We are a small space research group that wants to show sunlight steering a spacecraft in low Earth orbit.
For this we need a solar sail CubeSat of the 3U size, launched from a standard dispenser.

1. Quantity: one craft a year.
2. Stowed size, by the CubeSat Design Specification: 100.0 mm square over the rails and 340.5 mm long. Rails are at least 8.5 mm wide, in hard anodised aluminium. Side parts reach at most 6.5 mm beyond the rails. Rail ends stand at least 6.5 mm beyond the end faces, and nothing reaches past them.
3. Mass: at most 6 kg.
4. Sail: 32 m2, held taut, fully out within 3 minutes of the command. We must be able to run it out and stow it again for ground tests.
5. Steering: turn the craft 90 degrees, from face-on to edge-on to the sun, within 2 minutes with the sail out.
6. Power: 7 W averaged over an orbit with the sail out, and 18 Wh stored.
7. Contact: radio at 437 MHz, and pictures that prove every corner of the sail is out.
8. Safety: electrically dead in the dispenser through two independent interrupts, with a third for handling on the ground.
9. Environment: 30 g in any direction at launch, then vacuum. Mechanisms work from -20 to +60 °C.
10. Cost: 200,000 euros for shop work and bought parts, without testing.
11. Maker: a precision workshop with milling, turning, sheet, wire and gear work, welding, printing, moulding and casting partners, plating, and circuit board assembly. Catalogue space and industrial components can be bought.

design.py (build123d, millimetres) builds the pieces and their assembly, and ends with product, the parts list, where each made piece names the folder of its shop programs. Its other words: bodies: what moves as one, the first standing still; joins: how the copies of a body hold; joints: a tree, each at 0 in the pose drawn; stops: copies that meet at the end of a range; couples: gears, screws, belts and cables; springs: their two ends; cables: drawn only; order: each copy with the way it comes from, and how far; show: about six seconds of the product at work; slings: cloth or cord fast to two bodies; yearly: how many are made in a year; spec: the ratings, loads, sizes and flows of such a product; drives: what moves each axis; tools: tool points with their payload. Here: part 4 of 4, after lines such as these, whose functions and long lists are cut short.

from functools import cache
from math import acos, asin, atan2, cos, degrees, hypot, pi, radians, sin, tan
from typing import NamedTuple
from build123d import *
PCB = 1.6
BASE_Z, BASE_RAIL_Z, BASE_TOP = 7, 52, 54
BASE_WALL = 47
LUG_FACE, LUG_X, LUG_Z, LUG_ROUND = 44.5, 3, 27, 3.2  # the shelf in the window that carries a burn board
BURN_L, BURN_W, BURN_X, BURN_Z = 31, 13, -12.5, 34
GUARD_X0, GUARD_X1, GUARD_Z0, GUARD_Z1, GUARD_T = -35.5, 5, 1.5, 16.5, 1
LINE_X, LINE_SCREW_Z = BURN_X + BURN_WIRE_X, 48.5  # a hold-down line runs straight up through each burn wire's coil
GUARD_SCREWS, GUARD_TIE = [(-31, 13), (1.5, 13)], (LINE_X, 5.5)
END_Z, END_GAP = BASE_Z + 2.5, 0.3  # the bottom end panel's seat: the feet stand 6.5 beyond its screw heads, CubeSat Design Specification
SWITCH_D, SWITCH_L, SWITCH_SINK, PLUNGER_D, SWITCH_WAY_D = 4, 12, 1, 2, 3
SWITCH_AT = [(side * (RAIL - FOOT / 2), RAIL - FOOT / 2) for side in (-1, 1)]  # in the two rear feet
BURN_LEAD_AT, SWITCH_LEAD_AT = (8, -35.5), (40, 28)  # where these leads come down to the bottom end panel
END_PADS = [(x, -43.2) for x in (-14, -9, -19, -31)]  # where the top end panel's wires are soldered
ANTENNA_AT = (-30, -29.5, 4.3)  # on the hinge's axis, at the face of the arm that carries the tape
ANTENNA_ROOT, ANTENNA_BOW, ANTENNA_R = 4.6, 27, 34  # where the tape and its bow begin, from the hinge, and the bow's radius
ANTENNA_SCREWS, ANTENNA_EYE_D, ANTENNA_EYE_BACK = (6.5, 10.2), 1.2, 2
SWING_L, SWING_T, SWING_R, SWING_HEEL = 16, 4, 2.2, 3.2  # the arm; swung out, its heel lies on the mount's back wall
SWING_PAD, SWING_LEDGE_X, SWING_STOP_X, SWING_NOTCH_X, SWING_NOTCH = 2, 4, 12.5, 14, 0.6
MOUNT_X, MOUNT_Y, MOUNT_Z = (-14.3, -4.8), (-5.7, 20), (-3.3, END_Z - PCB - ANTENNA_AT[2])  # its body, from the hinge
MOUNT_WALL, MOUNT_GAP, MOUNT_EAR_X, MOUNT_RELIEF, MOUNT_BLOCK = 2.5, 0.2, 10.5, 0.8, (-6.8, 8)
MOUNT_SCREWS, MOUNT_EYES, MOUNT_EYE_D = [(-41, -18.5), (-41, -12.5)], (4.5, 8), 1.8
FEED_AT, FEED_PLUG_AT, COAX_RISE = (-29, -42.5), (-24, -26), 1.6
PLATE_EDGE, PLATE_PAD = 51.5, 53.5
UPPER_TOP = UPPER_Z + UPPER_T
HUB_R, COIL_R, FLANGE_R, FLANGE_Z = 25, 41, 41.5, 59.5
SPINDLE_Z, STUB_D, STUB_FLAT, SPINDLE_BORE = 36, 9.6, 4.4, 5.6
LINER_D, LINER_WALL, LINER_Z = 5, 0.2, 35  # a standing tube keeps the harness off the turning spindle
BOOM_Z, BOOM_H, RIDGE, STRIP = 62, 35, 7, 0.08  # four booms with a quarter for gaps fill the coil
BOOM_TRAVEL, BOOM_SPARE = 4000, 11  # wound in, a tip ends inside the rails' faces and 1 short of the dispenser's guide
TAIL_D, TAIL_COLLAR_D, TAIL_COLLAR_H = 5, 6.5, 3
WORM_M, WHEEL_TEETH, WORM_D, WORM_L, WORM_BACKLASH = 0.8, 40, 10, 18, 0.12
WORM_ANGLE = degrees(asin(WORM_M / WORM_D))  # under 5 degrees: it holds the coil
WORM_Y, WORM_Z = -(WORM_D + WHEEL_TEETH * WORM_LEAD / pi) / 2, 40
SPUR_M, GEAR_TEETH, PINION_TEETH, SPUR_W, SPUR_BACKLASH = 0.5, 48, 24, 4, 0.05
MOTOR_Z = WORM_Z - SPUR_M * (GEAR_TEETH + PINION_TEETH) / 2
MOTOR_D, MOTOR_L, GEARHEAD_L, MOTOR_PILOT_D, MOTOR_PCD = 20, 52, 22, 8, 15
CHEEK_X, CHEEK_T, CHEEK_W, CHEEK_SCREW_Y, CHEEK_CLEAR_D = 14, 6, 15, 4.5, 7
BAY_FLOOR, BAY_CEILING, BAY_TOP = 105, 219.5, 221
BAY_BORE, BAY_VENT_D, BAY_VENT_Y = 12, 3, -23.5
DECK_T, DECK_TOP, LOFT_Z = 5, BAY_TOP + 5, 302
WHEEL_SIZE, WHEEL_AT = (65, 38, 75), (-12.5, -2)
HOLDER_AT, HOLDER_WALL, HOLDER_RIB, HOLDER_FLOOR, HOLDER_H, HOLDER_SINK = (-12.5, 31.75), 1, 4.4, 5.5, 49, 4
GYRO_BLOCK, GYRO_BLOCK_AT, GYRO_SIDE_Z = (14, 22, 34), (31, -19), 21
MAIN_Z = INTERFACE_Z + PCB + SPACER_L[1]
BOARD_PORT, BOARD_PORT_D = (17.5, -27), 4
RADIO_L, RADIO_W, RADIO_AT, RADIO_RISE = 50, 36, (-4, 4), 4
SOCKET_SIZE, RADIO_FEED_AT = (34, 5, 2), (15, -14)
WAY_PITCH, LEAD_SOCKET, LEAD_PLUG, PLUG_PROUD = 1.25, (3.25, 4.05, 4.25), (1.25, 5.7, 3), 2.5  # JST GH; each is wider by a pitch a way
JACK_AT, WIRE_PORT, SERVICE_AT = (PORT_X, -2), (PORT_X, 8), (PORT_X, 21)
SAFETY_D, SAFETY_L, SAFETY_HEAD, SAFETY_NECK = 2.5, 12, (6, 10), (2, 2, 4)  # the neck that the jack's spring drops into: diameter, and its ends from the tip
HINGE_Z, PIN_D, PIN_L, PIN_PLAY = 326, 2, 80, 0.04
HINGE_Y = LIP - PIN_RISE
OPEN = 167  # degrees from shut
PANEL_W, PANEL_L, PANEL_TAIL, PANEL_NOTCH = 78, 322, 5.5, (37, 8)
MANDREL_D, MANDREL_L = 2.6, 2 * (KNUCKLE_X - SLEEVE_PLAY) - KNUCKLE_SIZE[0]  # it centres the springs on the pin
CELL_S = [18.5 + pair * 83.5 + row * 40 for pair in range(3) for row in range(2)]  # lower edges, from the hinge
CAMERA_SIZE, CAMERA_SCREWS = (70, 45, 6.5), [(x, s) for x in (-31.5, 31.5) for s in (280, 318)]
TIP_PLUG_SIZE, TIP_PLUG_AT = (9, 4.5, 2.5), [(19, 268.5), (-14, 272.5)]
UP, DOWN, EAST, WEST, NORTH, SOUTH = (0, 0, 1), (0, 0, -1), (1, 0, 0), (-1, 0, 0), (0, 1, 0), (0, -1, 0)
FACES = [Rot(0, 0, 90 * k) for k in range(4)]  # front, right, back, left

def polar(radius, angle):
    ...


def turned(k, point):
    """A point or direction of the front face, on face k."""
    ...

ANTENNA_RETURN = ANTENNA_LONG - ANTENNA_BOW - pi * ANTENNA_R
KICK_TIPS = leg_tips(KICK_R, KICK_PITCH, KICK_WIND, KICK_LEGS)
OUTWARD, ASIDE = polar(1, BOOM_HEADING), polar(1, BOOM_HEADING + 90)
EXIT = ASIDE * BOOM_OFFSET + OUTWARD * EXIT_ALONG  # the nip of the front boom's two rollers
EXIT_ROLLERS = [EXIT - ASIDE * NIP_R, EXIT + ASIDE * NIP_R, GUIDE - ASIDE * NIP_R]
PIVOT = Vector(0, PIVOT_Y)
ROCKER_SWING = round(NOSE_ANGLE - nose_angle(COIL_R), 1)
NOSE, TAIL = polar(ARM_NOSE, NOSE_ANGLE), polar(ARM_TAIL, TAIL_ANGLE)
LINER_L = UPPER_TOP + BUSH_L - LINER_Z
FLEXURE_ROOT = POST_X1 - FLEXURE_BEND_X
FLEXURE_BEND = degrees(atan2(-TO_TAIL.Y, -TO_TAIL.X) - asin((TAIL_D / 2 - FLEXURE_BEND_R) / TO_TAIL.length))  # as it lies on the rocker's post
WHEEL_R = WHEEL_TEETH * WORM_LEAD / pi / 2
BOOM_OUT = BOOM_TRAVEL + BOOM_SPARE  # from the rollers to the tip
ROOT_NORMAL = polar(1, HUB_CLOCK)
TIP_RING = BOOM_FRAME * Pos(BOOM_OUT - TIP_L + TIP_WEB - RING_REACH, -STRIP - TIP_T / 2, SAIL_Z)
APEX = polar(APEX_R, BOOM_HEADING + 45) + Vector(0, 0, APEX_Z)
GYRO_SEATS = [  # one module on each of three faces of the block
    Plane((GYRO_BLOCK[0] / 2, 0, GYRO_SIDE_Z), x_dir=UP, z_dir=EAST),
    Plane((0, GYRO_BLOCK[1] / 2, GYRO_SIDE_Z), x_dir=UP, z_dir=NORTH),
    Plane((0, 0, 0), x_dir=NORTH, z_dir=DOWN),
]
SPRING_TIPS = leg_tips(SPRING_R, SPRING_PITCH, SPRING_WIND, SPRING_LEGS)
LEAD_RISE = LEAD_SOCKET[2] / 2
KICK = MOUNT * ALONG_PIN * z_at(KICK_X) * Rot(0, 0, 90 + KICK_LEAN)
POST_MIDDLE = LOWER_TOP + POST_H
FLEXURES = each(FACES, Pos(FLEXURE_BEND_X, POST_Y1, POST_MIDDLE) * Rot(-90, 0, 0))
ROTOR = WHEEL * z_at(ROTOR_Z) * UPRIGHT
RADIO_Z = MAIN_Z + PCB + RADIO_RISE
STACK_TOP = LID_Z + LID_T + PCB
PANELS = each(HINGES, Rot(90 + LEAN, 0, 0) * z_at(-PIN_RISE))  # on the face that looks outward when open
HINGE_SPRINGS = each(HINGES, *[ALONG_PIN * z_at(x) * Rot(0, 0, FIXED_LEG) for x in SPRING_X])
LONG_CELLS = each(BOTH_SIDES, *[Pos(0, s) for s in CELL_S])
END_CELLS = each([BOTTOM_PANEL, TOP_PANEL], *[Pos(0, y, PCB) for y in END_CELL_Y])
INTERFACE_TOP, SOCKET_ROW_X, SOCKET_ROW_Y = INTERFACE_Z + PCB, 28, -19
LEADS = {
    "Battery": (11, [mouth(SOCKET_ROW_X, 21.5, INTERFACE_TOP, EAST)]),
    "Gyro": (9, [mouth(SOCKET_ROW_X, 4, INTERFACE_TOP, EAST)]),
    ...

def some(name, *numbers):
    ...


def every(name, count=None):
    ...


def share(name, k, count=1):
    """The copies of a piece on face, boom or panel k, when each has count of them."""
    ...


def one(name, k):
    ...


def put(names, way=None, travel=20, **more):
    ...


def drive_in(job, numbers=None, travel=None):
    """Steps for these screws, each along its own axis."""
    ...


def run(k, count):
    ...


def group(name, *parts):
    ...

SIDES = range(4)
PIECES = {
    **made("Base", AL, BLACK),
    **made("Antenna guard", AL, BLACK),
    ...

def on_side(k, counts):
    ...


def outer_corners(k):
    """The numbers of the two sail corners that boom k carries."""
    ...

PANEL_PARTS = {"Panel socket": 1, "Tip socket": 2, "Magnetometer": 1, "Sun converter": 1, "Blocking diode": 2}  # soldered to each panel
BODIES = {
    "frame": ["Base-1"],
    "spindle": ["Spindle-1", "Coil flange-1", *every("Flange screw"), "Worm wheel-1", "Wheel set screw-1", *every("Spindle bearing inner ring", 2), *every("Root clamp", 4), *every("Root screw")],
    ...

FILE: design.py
def joins_on_side(k):
    panel, strap = one("Solar panel", k), one("Camera ribbon" if k % 2 else "Sensor ribbon", k // 2)
    tip_ring, *sail_rings = share("Split ring", k, 3)
    return [
        [one("Inner boom strip", k), one("Outer boom strip", k), "weld"],  # a laser seam along the ridge
        [one("Tip tab", k), one("Inner boom strip", k), "weld"],
        *[[pivot, plate, "press"] for pivot, plate in zip(share("Rocker pivot", k, 2), ("Lower plate-1", "Upper plate-1"))],
        *[[one("Rocker axle", k), arm, "glue"] for arm in share("Rocker arm", k, 2)],
        [tip_ring, one("Tip tab", k), "linked"],
        *[
            [*link, "linked"]
            for spring, sail_ring, corner in zip(share("Sail spring", k, 2), sail_rings, outer_corners(k))
            for link in ((tip_ring, spring), (sail_ring, spring), (sail_ring, f"Eyelet-{corner}"))
        ],
        *[[eyelet, one("Sail quadrant", k), "crimp"] for eyelet in share("Eyelet", k, 3)[:2]],
        *[[layer, one("Sail tape", k), "glue"] for layer in (one("Sail quadrant", k), *share("Sail corner tab", k, 3)[:2])],
        [one("Blanket", k), one("Truss wall", k), "glue"],
        [one("Blanket tape", k), one("Blanket", k), "glue"],
        *[[part, panel, "solder"] for part in on_side(k, PANEL_PARTS)],
        [one("Ribbon socket", k), "Main board-1", "solder"],
        [one("Hinge ribbon", k), one("Ribbon socket", k), "press"],
        [one("Hinge ribbon", k), one("Panel socket", k), "press"],
        [strap, one("Tip socket", 2 * k), "press"],
        [strap, one("Sun sensor board", k), "solder"],
        [one("Sun sensor", k), one("Sun sensor board", k), "solder"],
        [one("Corner cube", k), one("Camera", k // 2) if k % 2 else panel, "glue"],
    ]


CELLS = every("Solar cell", len(LONG_CELLS)) + every("End cell", len(END_CELLS))
STRING_BOARDS = [panel for panel in every("Solar panel", 4) for _ in CELL_S] + every("End panel", 2)
LEAD_BOARDS = {"End panel-1": END_Z, "Interface board-1": INTERFACE_TOP, "Main board-1": MAIN_Z + PCB}


def string(i):
    """Two cells in series, from the board's plus land to its minus land."""
    return [one("Back bus", i), CELLS[2 * i], one("Cell bus", 2 * i), CELLS[2 * i + 1], one("Cell bus", 2 * i + 1)]


def string_joins(i):
    on, chain = STRING_BOARDS[i], string(i)
    return [[cell, on, "glue"] for cell in chain[1::2]] + [[a, b, "solder"] for a, b in zip([on, *chain], [*chain, on])]


def on_board(name, half):
    """The copies of the leads' sockets, or of their plugs, on this board."""
    return [one(f"{job} {half}", i) for job, (_, places) in LEADS.items() for i, at in enumerate(places) if abs(at.position.Z - LEAD_BOARDS[name]) < 0.1]


JOINS = [
    *[join for i in range(len(STRING_BOARDS)) for join in string_joins(i)],
    *[[socket, name, "solder"] for name in LEAD_BOARDS for socket in on_board(name, "socket")],
    *[[*pair, "press"] for name in LEAD_BOARDS for pair in zip(on_board(name, "plug"), on_board(name, "socket"))],
    *[join for k in SIDES for join in joins_on_side(k)],
    *[[f"Spindle bearing outer ring-{n}", plate, "press"] for n, plate in ((1, "Lower plate-1"), (2, "Upper plate-1"))],
    *[[f"Spindle bearing inner ring-{n}", "Spindle-1", how] for n, how in ((1, "press"), (2, "glue"))],
    *[[f"Worm bearing outer ring-{n}", seat_in, "press"] for n, seat_in in ((1, "Motor cheek-1"), (2, "End cheek-1"))],
    *[[f"Worm bearing inner ring-{n}", "Worm-1", how] for n, how in ((1, "press"), (2, "glue"))],
    *[[axle, "Lower plate-1", "glue"] for axle in every("Exit axle", 12) + every("Post dowel", 8)],
    *[[f"Eyelet-{n}", f"Sail corner tab-{n}", "crimp"] for n in range(1, 13)],
    *[[one("Ribbon tape", i), one("Camera ribbon", i), "glue"] for i in range(2)],
    *[[f"Burn wire-{n}", f"Burn board-{n}", "solder"] for n in (1, 2)],
    *[[part, "Battery holder-1", "glue"] for part in every("Battery cell", 8) + every("Battery pad", 2)],  # transfer tape
    *[[cell, "Battery board-1", "solder"] for cell in every("Battery cell", 8)],
    *[[switch, "Base-1", "glue"] for switch in every("Separation switch", 2)],
    *[[part, "Main board-1", "solder"] for part in ("Safety jack-1", "Service socket-1")],
    ["Antenna pin-1", "Antenna mount-1", "press"],
    ["Harness tube-1", "Tube bush-1", "glue"],
    ["Tube bush-1", "Bay body-1", "glue"],
    *[[f"{plug} connector-1", f"{half} board-1", "solder"] for plug, halves in (("Stack", ("Interface", "Main")), ("Radio", ("Main", "Radio"))) for half in halves],
]

SPINDLE_TURN = round(degrees(2 * BOOM_TRAVEL / (HUB_R + COIL_R)))  # at the coil's mean radius
STOWED = {f"rocker {k + 1}": ROCKER_SWING for k in SIDES}  # the full coil draws their tails in, clear of the panels
HINGE_AT, BOOM_AT = Vector(0, -HINGE_Y, HINGE_Z), EXIT + Vector(0, 0, BOOM_Z + BOOM_H / 2)


def joint(name, kind, at, axis, span=None, **more):
    return {"name": name, "type": kind, "on": "frame", "moves": name, "at": list(Vector(at)), "axis": list(Vector(axis)), **({"range": span} if span else {}), **more}


JOINTS = [
    joint("spindle", "hinge", (0, 0, POST_MIDDLE), UP, [0, SPINDLE_TURN]),
    joint("worm", "hinge", (0, WORM_Y, WORM_Z), EAST),
    joint("motor shaft", "hinge", (-CHEEK_X, WORM_Y, MOTOR_Z), EAST),
    joint("momentum wheel", "hinge", ROTOR.position, NORTH),
    joint("antenna", "hinge", ANTENNA_AT, WEST, [0, 90], lifted=True),
    joint("safety pin", "slide", (*JACK_AT, STACK_TOP), UP, [0, 2 * SAFETY_L], loose=True),
    *[joint(f"boom {k + 1}", "slide", turned(k, BOOM_AT), turned(k, OUTWARD), [-BOOM_TRAVEL, 0]) for k in SIDES],
    *[joint(f"rocker {k + 1}", "hinge", turned(k, PIVOT) + Vector(0, 0, POST_MIDDLE), DOWN, [0, ROCKER_SWING], holds_by="load") for k in SIDES],
    *[joint(f"panel {k + 1}", "hinge", turned(k, HINGE_AT), turned(k, EAST), [0, OPEN], after=STOWED, posed=True) for k in SIDES],
]
RAIL_AT_RIGHT = ["Right rail-1", "Left rail-2", "Right rail-2", "Left rail-1"]
STOPS = [
    *[{"joint": "antenna", "at": at, "between": ["Antenna arm-1", "Antenna mount-1"]} for at in (0, 90)],
    *[{"joint": f"panel {k + 1}", "at": at, "between": [one("Solar panel", k), RAIL_AT_RIGHT[k]]} for k in SIDES for at in (0, OPEN)],
    *[{"joint": f"rocker {k + 1}", "at": 0, "between": [one("Rocker roller", k), one("Outer boom strip", k)]} for k in SIDES],
]
COUPLES = [
    {"follows": "worm", "drive": "spindle", "ratio": -WHEEL_TEETH, "between": ["Worm-1", "Worm wheel-1"]},
    {"follows": "motor shaft", "drive": "worm", "ratio": -GEAR_TEETH / PINION_TEETH, "between": ["Motor pinion-1", "Worm spur gear-1"]},
    # Each boom is clamped to the hub and wound on it, and cannot slip
    *[{"follows": f"boom {k + 1}", "drive": "spindle", "ratio": -BOOM_TRAVEL / SPINDLE_TURN, "between": [one("Inner boom strip", k), "Coil flange-1"], "friction": True} for k in SIDES],
]
RIDGE_Z = Vector(0, 0, BOOM_Z + BOOM_H - RIDGE / 2)
SPRINGS = [
    {"copy": "Antenna spring-1", "from": ["frame", list((KICK * Pos(KICK_TIPS[0])).position)], "to": ["antenna", list((KICK * Pos(KICK_TIPS[1])).position)]},
    *[{"copy": one("Hinge spring", i), "from": ["frame", list((at * Pos(SPRING_TIPS[0])).position)], "to": [f"panel {i // 2 + 1}", list((at * Pos(SPRING_TIPS[1])).position)]} for i, at in enumerate(HINGE_SPRINGS)],
    *[{"copy": one("Flexure", k), "from": ["frame", list((at * Pos(FLEXURE_ROOT)).position)], "to": [f"rocker {k + 1}", list(turned(k, PIVOT + TAIL + polar(TAIL_D / 2, 90 + FLEXURE_BEND)) + Vector(0, 0, POST_MIDDLE))]} for k, at in enumerate(FLEXURES)],
    *[
        {"copy": one(f"{side} boom strip", k), "from": ["frame", list(turned(k, EXIT) + RIDGE_Z)], "to": [f"boom {k + 1}", list(turned(k, EXIT + OUTWARD * BOOM_OUT) + RIDGE_Z)]}
        for k in SIDES
        for side in ("Inner", "Outer")
    ],
]
SLINGS = [
    *[[one(layer, k), f"boom {k + 1}", f"boom {(k + 1) % 4 + 1}"] for k in SIDES for layer in ("Sail quadrant", "Sail tape")],
    *[[one("Hinge ribbon", k), "frame", f"panel {k + 1}"] for k in SIDES],
]


def cable(d, finish, *corners, body="frame", frame=Location()):
    """A lead along straight runs, bent at each corner to a little over three diameters."""
    points = [(frame * Pos(corner)).position for corner in corners]
    ways = [(b - a).normalized() for a, b in zip(points, points[1:])]
    through = [(points[0], ways[0])]
    for corner, before, after in zip(points[1:], ways, ways[1:]):
        back = 3.2 * d * tan(radians(before.get_angle(after)) / 2)
        through += [(corner - before * back, before), (corner + after * back, after)]
    return {"d": d, "finish": finish, "through": [[body, list(at), list(way)] for at, way in through + [(points[-1], ways[-1])]]}


def loop(d, finish, first, last, *points):
    """A free wire through these points, which starts and ends along first and last."""
    points = [Vector(point) for point in points]
    ways = [Vector(first), *[(b - a).normalized() for a, b in zip(points, points[2:])], Vector(last)]
    return {"d": d, "finish": finish, "through": [["frame", list(at), list(way)] for at, way in zip(points, ways)]}


def riser(in_spindle, x, turn):
    """Up the hollow spindle and the bay body's bore, and along the lower deck's duct to the front corner."""
    return [(*in_spindle, BAY_FLOOR + 20), (x, -1.4, BAY_CEILING - 30), (x, -1.4, DUCT_Z), (x, turn, DUCT_Z)]


def before_plug(job, n=0, ahead=0, way=0, z=None):
    """A point ahead of a plug's tail, so many ways beside its middle, and at its height or at z."""
    at = (LEADS[job][1][n] * Pos(way * WAY_PITCH, -PLUG_PROUD - ahead, LEAD_RISE)).position
    return at if z is None else Vector(at.X, at.Y, z)


def into_plug(job, ahead, z, n=0, way=0):
    """The end of a lead that runs upright from z, and turns into its plug."""
    return [before_plug(job, n, ahead, way, z), before_plug(job, n, ahead, way), before_plug(job, n, 0, way)]


def panel_wire(i):
    """From its plug on the main board through the top end panel, and low and straight across it to its pad; it is bonded down."""
    x, y = WIRE_PORT[0] + (i % 2 - 0.5) * 1.1, WIRE_PORT[1] + (i // 2 - 0.5) * 1.1
    pad = Vector(END_PADS[i])
    ahead = (pad - Vector(x, y)).normalized()
    over = [Vector(x, y, STACK_TOP + 3 + i % 2) + ahead * 5, pad - ahead * 4 + Vector(0, 0, STACK_TOP + 4.5)]
    return loop(0.9, ORANGE, EAST, DOWN, before_plug("Top", way=i - 1.5), (x, y, STACK_TOP - 4), (x, y, STACK_TOP + 1), *over, (*END_PADS[i], STACK_TOP))


def at_mount(x, y, z=0):
    return Vector(ANTENNA_AT) + Vector(x, y, z)


WHITE, RED, ORANGE, BROWN = "#e8e4d8 plastic", "#b02018 plastic", "#e0501c plastic", "#8a5a30 plastic"
DUCT_Z, GYRO_Z, BATTERY_TOP = BAY_TOP + DECK_T / 2, LOFT_Z - GYRO_BLOCK[2] + GYRO_SIDE_Z, DECK_TOP + HOLDER_H + PCB
LANYARD_Z, COAX_Z = BAY_FLOOR + 0.4, (END_Z + COAX_RISE, RADIO_Z + PCB + COAX_RISE)
LINE_D = 0.3
OVER_GUARD = -BASE_WALL - GUARD_T - LINE_D
PAST_BURN_WIRE = [(LINE_X, 3 - BASE_WALL, GUARD_TIE[1]), (LINE_X, OVER_GUARD, GUARD_TIE[1]), (LINE_X, OVER_GUARD, GUARD_Z1), (LINE_X, -BASE_WALL - 0.5, LINE_SCREW_Z - 2)]
FEED_WIRE = [
    ("frame", (*FEED_AT, END_Z - PCB), DOWN),
    ("frame", at_mount(MOUNT_EYES[0], MOUNT_Y[0] - 1), NORTH),
    ("frame", at_mount(MOUNT_EYES[0], -2), NORTH),
    ("antenna", at_mount(MOUNT_EYES[0] + 1.5, 3), NORTH),
    ("antenna", at_mount(1.5, ANTENNA_SCREWS[0]), WEST),
]

# Supply. Ten solar faces (8.5 W mean) reach two 1 A chargers on the main board by the hinge ribbons, the orange wires and the base cable; on the ground the service socket feeds them.
#   Bus, 3.0 to 4.2 V, 4 A: eight protected 700 mAh cells in parallel, through a 5 A fuse and five contacts a pole to the interface board, and on by the stack connector.
#   3.3 V, 0.6 A four times: on the main board for computer, radio, sun sensors and magnetometers, and switched for each camera (ribbons); on the interface board for gyros and Hall sensors.
#   8 V, 1.2 A: synchronous boost converter on the interface board; either the boom motor (three half bridges, 0.8 A, chopped at 1 A), or the wheel (own driver, 0.25 A) and torque rods (one bridge each, 0.3 A).
#   The boom motor stops at a Hall count, which outlasts a reset in the F-RAM, or sooner if its shunt shows a snag or a taut sail.
#   Burn wires, 1 A from the bus for seconds: switched on their own boards, fed through the bottom end panel and the base cable.
#   Stop: three bus switches in series on the interface board, held open by the two separation switches and by the safety pin. For a test on the table, a plug in the service socket bridges the first two.
CABLES = [
    cable(2.4, WHITE, (26, WORM_Y + MOTOR_D / 2, MOTOR_Z), (26, -1.05, MOTOR_Z), (0, -1.05, MOTOR_Z), *riser((0, -1.05), 0, -26), *into_plug("Motor", 8, DUCT_Z)),  # motor and Hall sensors
    cable(1.9, RED, *into_plug("Base", 6.4, LINER_Z, 1)[::-1], *riser((-0.7, 1.1), -2.3, -27.8), *into_plug("Base", 14, DUCT_Z)),  # base cable
    cable(  # antenna feed, with a U.FL plug at each end
        1.2, BROWN, (*FEED_PLUG_AT, COAX_Z[0]), (FEED_PLUG_AT[0], -7, COAX_Z[0]), (1.1, -7, COAX_Z[0]), (1.1, 1, COAX_Z[0]), *riser((1.1, 1), 2, -24.6), (16, -29.8, DUCT_Z),
        (16, -29.8, LOFT_Z - 40), (*BOARD_PORT, LOFT_Z - 10), (*BOARD_PORT, COAX_Z[1]), Vector(RADIO_AT) + Vector(*RADIO_FEED_AT, COAX_Z[1]),
    ),
    {"d": 0.6, "finish": WHITE, "through": [[body, list(Vector(at)), list(way)] for body, at, way in FEED_WIRE]},  # from the end panel past the hinge to the tape
    *[  # burn boards
        cable(1.2, RED, (LUG_X, -LUG_FACE - PCB / 2, BURN_Z - 3), (BURN_LEAD_AT[0], -LUG_FACE - PCB / 2, BURN_Z - 3), *into_plug("Burn", 4.5, BURN_Z - 3), frame=face)
        for face in FACES[::2]
    ],
    *[  # separation switches
        cable(1, WHITE, (x, y + 0.8, SWITCH_SINK + SWITCH_L), (x, y + 0.8, BASE_TOP - 0.7), (x, SWITCH_LEAD_AT[1] + 3, BASE_TOP - 0.7), *into_plug("Switch", 4.5, BASE_TOP - 0.7, n))
        for n, (x, y) in enumerate(SWITCH_AT)
    ],
    cable(2.5, RED, (19, 22, BATTERY_TOP + 1.3), *into_plug("Battery", 8.1, BATTERY_TOP + 1.3, way=-2.5)),
    cable(2, WHITE, *into_plug("Wheel", 6.5, DECK_TOP + WHEEL_SIZE[2])),
    cable(1.4, WHITE, *into_plug("Rod", 4.6, LOFT_Z - 0.8)),  # torque rods
    cable(1.4, WHITE, (38, 0, DECK_TOP + 21), (38, 0, INTERFACE_TOP + LEAD_RISE), before_plug("Rod", 1, 7.5), before_plug("Rod", 1)),
    cable(1.4, WHITE, (-9.5, -29.4, 285), *into_plug("Rod", 4.6, 292, 2)),
    cable(1, WHITE, (41, -12, GYRO_Z), before_plug("Gyro", ahead=10.5, z=GYRO_Z), *into_plug("Gyro", 4, GYRO_Z)),  # gyros
    cable(1, WHITE, (27, -2, GYRO_Z), (27, 2.5, GYRO_Z), *into_plug("Gyro", 4, GYRO_Z, way=-3)),
    cable(1, WHITE, (38, -19, 264), (43, -19, 264), before_plug("Gyro", 0, 12.5, 3, 264), *into_plug("Gyro", 4, 264, way=3)),
    *[panel_wire(i) for i in range(4)],  # top end panel
    *[  # cameras
        cable(0.7, WHITE, *[(TIP_PLUG_AT[1][0], PANEL_L - CAMERA_SIZE[1] - back, n) for back, n in ((2.6, TIP_PLUG_SIZE[2]), (2.6, 5), (0, 5))], body=f"panel {k + 1}", frame=PANELS[k])
        for k in (1, 3)
    ],
    *[  # lanyards, from a knot potted in each bay's floor to a sail quadrant's inner eyelet
        cable(0.4, WHITE, (0, BAY_VENT_Y, UPPER_TOP), (0, BAY_VENT_Y, LANYARD_Z), (-20, -PLATE_EDGE - 1, LANYARD_Z), APEX + Vector(1.3, 1.9, 3), APEX + Vector(1.3, 1.9, -1), frame=face)
        for face in FACES
    ],
    # The antenna's line has two strands, which the front burn wire cuts together: one strings the bow, the other is knotted to the mount and slings the arm.
    cable(
        LINE_D, WHITE, at_mount(2 * ANTENNA_R, ANTENNA_BOW - ANTENNA_RETURN + ANTENNA_EYE_BACK), at_mount(MOUNT_EYES[1], 1 - SWING_HEEL), at_mount(MOUNT_EYES[1], MOUNT_Y[0] - 1), *PAST_BURN_WIRE,
    ),
    cable(
        LINE_D, WHITE, *[at_mount(x, SWING_NOTCH_X, z) for x, z in ((MOUNT_X[0], 0), (MOUNT_BLOCK[0] + LINE_D, 0), (MOUNT_BLOCK[0] + LINE_D, -SWING_HEEL), (1, -SWING_HEEL))], *PAST_BURN_WIRE,
    ),
]


def bearing(kind, n):
    return [f"{kind} bearing outer ring-{n}", f"{kind} bearing inner ring-{n}"]


def rocker_steps(k):
    lower, upper = share("Rocker arm", k, 2)
    return [
        group(f"rocker {k + 1}", put([lower]), put(share("Rocker axle", k), UP), put(share("Rocker post", k), UP), put(share("Rocker roller", k), UP, 35), put([upper], UP), *drive_in("Rocker screw", run(k, 2))),
        put([f"@rocker {k + 1}"], UP, 45),
    ]


def post_steps(k):
    inward, halves = turned(k, NORTH), share("Post half", k, 2)
    return [
        group(f"post {k + 1}", put(halves[:1]), put(halves[1:], DOWN), put(share("Flexure", k), inward), put(share("Flexure clamp", k), inward), *drive_in("Flexure screw", run(k, 2))),
        put([f"@post {k + 1}"], UP, 45),
    ]


def boom_steps(k):
    """No axle or roller stands yet, so each boom runs straight off its seat and leaves the next seat open to the driver."""
    aside = turned(k, ASIDE)
    return [
        group(f"boom {k + 1}", put(share("Inner boom strip", k)), put(share("Outer boom strip", k), aside), put(share("Tip tab", k), -aside)),
        put([f"@boom {k + 1}"], UP, 45),
        put(share("Root clamp", k), turned(k, ROOT_NORMAL), 10),
        *drive_in("Root screw", run(k, 2)),
    ]


def string_steps(numbers, way):
    return [put(list(layer), way) for layer in zip(*map(string, numbers))]


def plug_steps(name):
    """Each plug goes straight into its socket."""
    facing = {one(f"{job} plug", i): -Plane(at).y_dir for job, (_, places) in LEADS.items() for i, at in enumerate(places)}
    return [put([plug], facing[plug], 4) for plug in on_board(name, "plug")]


def panel_steps(k):
    frame, half = Plane(PANELS[k]), k // 2
    out, along, across = frame.z_dir, frame.y_dir, frame.x_dir
    if k % 2:
        tip = [put([one(name, half) for name in ("Camera", "Camera lens", "Camera glass")], out), *drive_in("Camera screw", run(half, 4))]
    else:
        tip = [put(share("Sensor bracket", half), out), *drive_in("Bracket screw", run(half, 2)), put(share("Bracket nut", half, 2), out)]
    return [
        group(
            f"panel {k + 1}",
            put(share("Solar panel", k)),
            put(on_side(k, PANEL_PARTS), out),
            *string_steps(range(6 * k, 6 * k + 3), out),
            *string_steps(range(6 * k + 3, 6 * k + 6), -out),
            put(share("Knuckle", k, 2), out),
            *drive_in("Knuckle screw", run(k, 4)),
            *tip,
            put(share("Corner cube", k), out),
            put(share("Camera ribbon" if k % 2 else "Sensor ribbon", half), in_place="threaded"),
            *[put(share("Ribbon tape", half), out)] * (k % 2),
            group(f"sun sensor {k + 1}", put(share("Sun sensor board", k)), put(share("Sun sensor", k), along)),
            put([f"@sun sensor {k + 1}"], along),
            *drive_in("Sensor screw", run(k, 2)),
        ),
        put([f"@panel {k + 1}"], turned(k, SOUTH), 30),
        put(share("Hinge ribbon", k), in_place="threaded"),
        group(f"springs {k + 1}", put(share("Spring mandrel", k)), *[put([spring], across, MANDREL_L) for spring in share("Hinge spring", k, 2)]),
        put([f"@springs {k + 1}"], turned(k, SOUTH)),
        put(share("Hinge sleeve", k, 2), turned(k, SOUTH)),
        put(share("Hinge pin", k), across, PIN_L + 15),
        *drive_in("Pin set screw", run(k, 2)),
    ]


def sail_steps(k):
    return [
        group(f"sail {k + 1}", put(share("Sail quadrant", k)), put(share("Sail tape", k), UP), put(share("Sail corner tab", k, 3), UP), put(share("Eyelet", k, 3), UP)),
        put([f"@sail {k + 1}"], UP),
    ]

ORDER = [
    put(["Base-1"]),
    put(every("Separation switch", 2), DOWN),
    *[step for i in range(2) for step in (group(f"burner {i + 1}", put(share("Burn board", i)), put(share("Burn wire", i), turned(2 * i, SOUTH))), put([f"@burner {i + 1}"], turned(2 * i, SOUTH)))],
    *drive_in("Burn board screw"),
    put(["Fairlead-1"], NORTH),
    *drive_in("Fairlead screw"),
    *[put(share("Line washer", i), turned(2 * i, SOUTH)) for i in range(2)],
    *drive_in("Line screw"),
    group(
        "deployer",
        put(["Lower plate-1"]),
        put(bearing("Spindle", 1), UP),
        put(every("Post dowel", 8) + some("Rocker pivot", 1, 3, 5, 7), UP),
        group(
            "drive",
            put(["Motor cheek-1"]),
            put(bearing("Worm", 1), EAST),
            put(["Worm-1"], EAST, 30),
            put(["Worm spur gear-1"], WEST),
            *drive_in("Gear set screw", [1]),
            group("end cheek", put(["End cheek-1"]), put(bearing("Worm", 2), WEST)),
            put(["@end cheek"], EAST, 30),
        ),
        put(["@drive"], DOWN),
        *drive_in("Plate screw", range(5, 9)),
        group("spool", put(["Spindle-1"]), put(["Coil flange-1"], DOWN, 30), *drive_in("Flange screw")),
        put(["@spool"], UP, 70),
        put(["Worm wheel-1"], DOWN, 20, lead=2 * pi * WHEEL_R / tan(radians(WORM_ANGLE)), at=[0, 0, SPINDLE_Z]),
        *drive_in("Wheel set screw"),
        put(["Gearmotor-1", "Gearmotor shaft-1"], EAST, 30),
        *drive_in("Motor screw"),
        put(["Motor pinion-1"], WEST),
        *drive_in("Gear set screw", [2]),
    ),
    put(["@deployer"], UP, 60),
    *drive_in("Plate screw", range(1, 5)),
    *[step for k in SIDES for step in boom_steps(k)],
    put(every("Exit axle", 12), UP, 45),
    *[put(share("Exit roller", i, 4), UP, 45) for i in range(len(EXIT_ROLLERS))],
    *[step for k in SIDES for step in post_steps(k) + rocker_steps(k)],
    group("upper plate", put(["Upper plate-1"]), put(bearing("Spindle", 2), DOWN), put(some("Rocker pivot", 2, 4, 6, 8), DOWN)),
    put(["@upper plate"], UP),
    *drive_in("Tie screw"),  # a bench driver on the motor's lead now winds the booms in for the rest of the work
    group("bays", put(["Bay body-1"]), put(["Tube bush-1"], DOWN), put(["Harness tube-1"], DOWN)),
    put(["@bays"], UP, LINER_L),
    *[put(share("Bay washer", k, 2), turned(k, SOUTH)) for k in SIDES],
    *drive_in("Bay screw"),
    group(
        "antenna",
        put(["Antenna mount-1"]),
        put(["Antenna spring-1"], DOWN),
        group("whip", put(["Antenna arm-1"]), put(["Antenna-1"], EAST), *drive_in("Antenna screw")),
        put(["@whip"], DOWN),
        put(["Antenna pin-1"], WEST),
    ),
    group("bottom panel", put(["End panel-1"]), put(on_board("End panel-1", "socket"), UP), *string_steps([24], DOWN), put(["@antenna"], DOWN), *drive_in("Mount screw")),
    put(["@bottom panel"], DOWN),
    *drive_in("End panel screw"),
    *plug_steps("End panel-1"),  # through the base's windows
    put(["Antenna guard-1"], SOUTH),
    *drive_in("Guard screw"),
    group("lower deck", put(["Lower deck-1"]), put(["Momentum wheel housing-1", "Momentum wheel rotor-1"], UP), put(["Torque rod-2"], UP), *drive_in("Unit screw", range(1, 7))),
    put(["@lower deck"], UP),
    *drive_in("Deck screw"),
    put(["Battery holder-1"], UP, 80),
    *drive_in("Holder screw"),
    put(every("Battery pad", 2), UP, 80),
    *[put([cell], UP, 80) for cell in every("Battery cell", 8)],
    put(["Battery board-1"], UP, 40),
    *drive_in("Battery board screw"),
    group("front wall", put(["Truss wall-1"]), put(["Torque rod-3"], NORTH), *drive_in("Rod screw")),
    put(["@front wall"], SOUTH, 30),
    *[put(share("Truss wall", k), turned(k, SOUTH)) for k in SIDES[1:]],
    *drive_in("Wall screw", range(1, 17, 2)),
    group("upper deck", put(["Upper deck-1"]), put(["Torque rod-1"], DOWN), *drive_in("Unit screw", (7, 8)), group("gyros", put(["Gyro block-1"]), *[put(share("Gyro", i), face.z_dir) for i, face in enumerate(GYRO_SEATS)], *drive_in("Gyro screw")), put(["@gyros"], DOWN), *drive_in("Block screw")),
    put(["@upper deck"], UP, 60),
    *drive_in("Wall screw", range(2, 17, 2)),
    put(every("Short spacer", 4), UP),
    group("interface", put(["Interface board-1"]), put(["Stack connector-1", *on_board("Interface board-1", "socket")], UP)),
    put(["@interface"], UP),
    *plug_steps("Interface board-1")[::-1],  # from above, the battery last
    put(every("Middle spacer", 4), UP),
    group("computer", put(["Main board-1"]), put(every("Ribbon socket", 4), DOWN), put(every("Radio spacer", 4) + ["Radio connector-1", "Safety jack-1", "Service socket-1", "Top socket-1"], UP), put(["Radio board-1"], UP), *drive_in("Radio screw"), put(every("Radio nut", 4), DOWN)),
    put(["@computer"], UP),
    *plug_steps("Main board-1"),
    put(every("Long spacer", 4), UP),
    put(["Top frame-1"], UP),
    group("top panel", put(["End panel-2"]), *string_steps([25], UP)),
    put(["@top panel"], UP),
    put(every("Stack washer", 4), UP),
    *drive_in("Stack screw"),
    put(["Safety pin-1"], UP),
    *[put([name], turned(k, (1, -1, 0)).normalized()) for k, name in enumerate(RAIL_AT_RIGHT)],
    *drive_in("Rail screw"),
    *drive_in("Loft screw"),
    *[put(share(name, k), turned(k, SOUTH)) for k in SIDES for name in ("Blanket", "Blanket tape")],
    *[step for k in SIDES for step in panel_steps(k)],
    put(every("Split ring", 12)[::3], in_place="opened"),
    put(every("Sail spring", 8), in_place="opened"),
    *[step for k in SIDES for step in sail_steps(k)],
    put([name for k in SIDES for name in share("Split ring", k, 3)[1:]], in_place="opened"),
]

HALF_IN = {"spindle": 0.4 * SPINDLE_TURN, **{f"rocker {k + 1}": 0.45 * ROCKER_SWING for k in SIDES}}
SHOW = [
    {"move": {**HALF_IN, **{f"panel {k + 1}": 85 for k in SIDES}}, "seconds": 1.5},
    {"move": {f"panel {k + 1}": 0 for k in SIDES}, "seconds": 1},
    {"move": {name: 0 for name in HALF_IN}, "seconds": 2.5, "steady": True},
    {"move": {"momentum wheel": 1440}, "seconds": 1, "steady": True},
]

product = {
    "name": "LightSail 3U solar sail CubeSat",
    "yearly": 1,
    "pieces": PIECES,
    "bodies": BODIES,
    "joins": JOINS,
    "joints": JOINTS,
    "stops": STOPS,
    "couples": COUPLES,
    "springs": SPRINGS,
    "slings": SLINGS,
    "drives": [
        # Worm, spur pair and bearings run in PFPE vacuum grease. At a friction of 0.14 they pass 0.34 through 80:1: 1.7 N m from the rated gearmotor, 2.2 at its peak.
        {"joint": "spindle", "by": ["Gearmotor-1", "Gearmotor shaft-1"], "rated": 1.4, "peak": 1.9, "speed": 46},
        {"joint": "momentum wheel", "by": ["Momentum wheel housing-1", "Momentum wheel rotor-1"], "rated": 0.005, "peak": 0.02, "speed": 39000},
    ],
    "tools": [{"on": one("Tip tab", k), "at": list((FACES[k] * TIP_RING).position), "payload_kg": 0.05} for k in SIDES],  # a quadrant of the sail each
    "cables": CABLES,
    "order": ORDER,
    "show": SHOW,
    "spec": {
        "grams": 5000,
        "volts": 3.7,
        "watts": 8.5,
        "loads": [{"joint": f"panel {k + 1}", "newton_metres": 0.75} for k in SIDES],  # the knock at the stop, from the springs' 60 mJ
    },
}
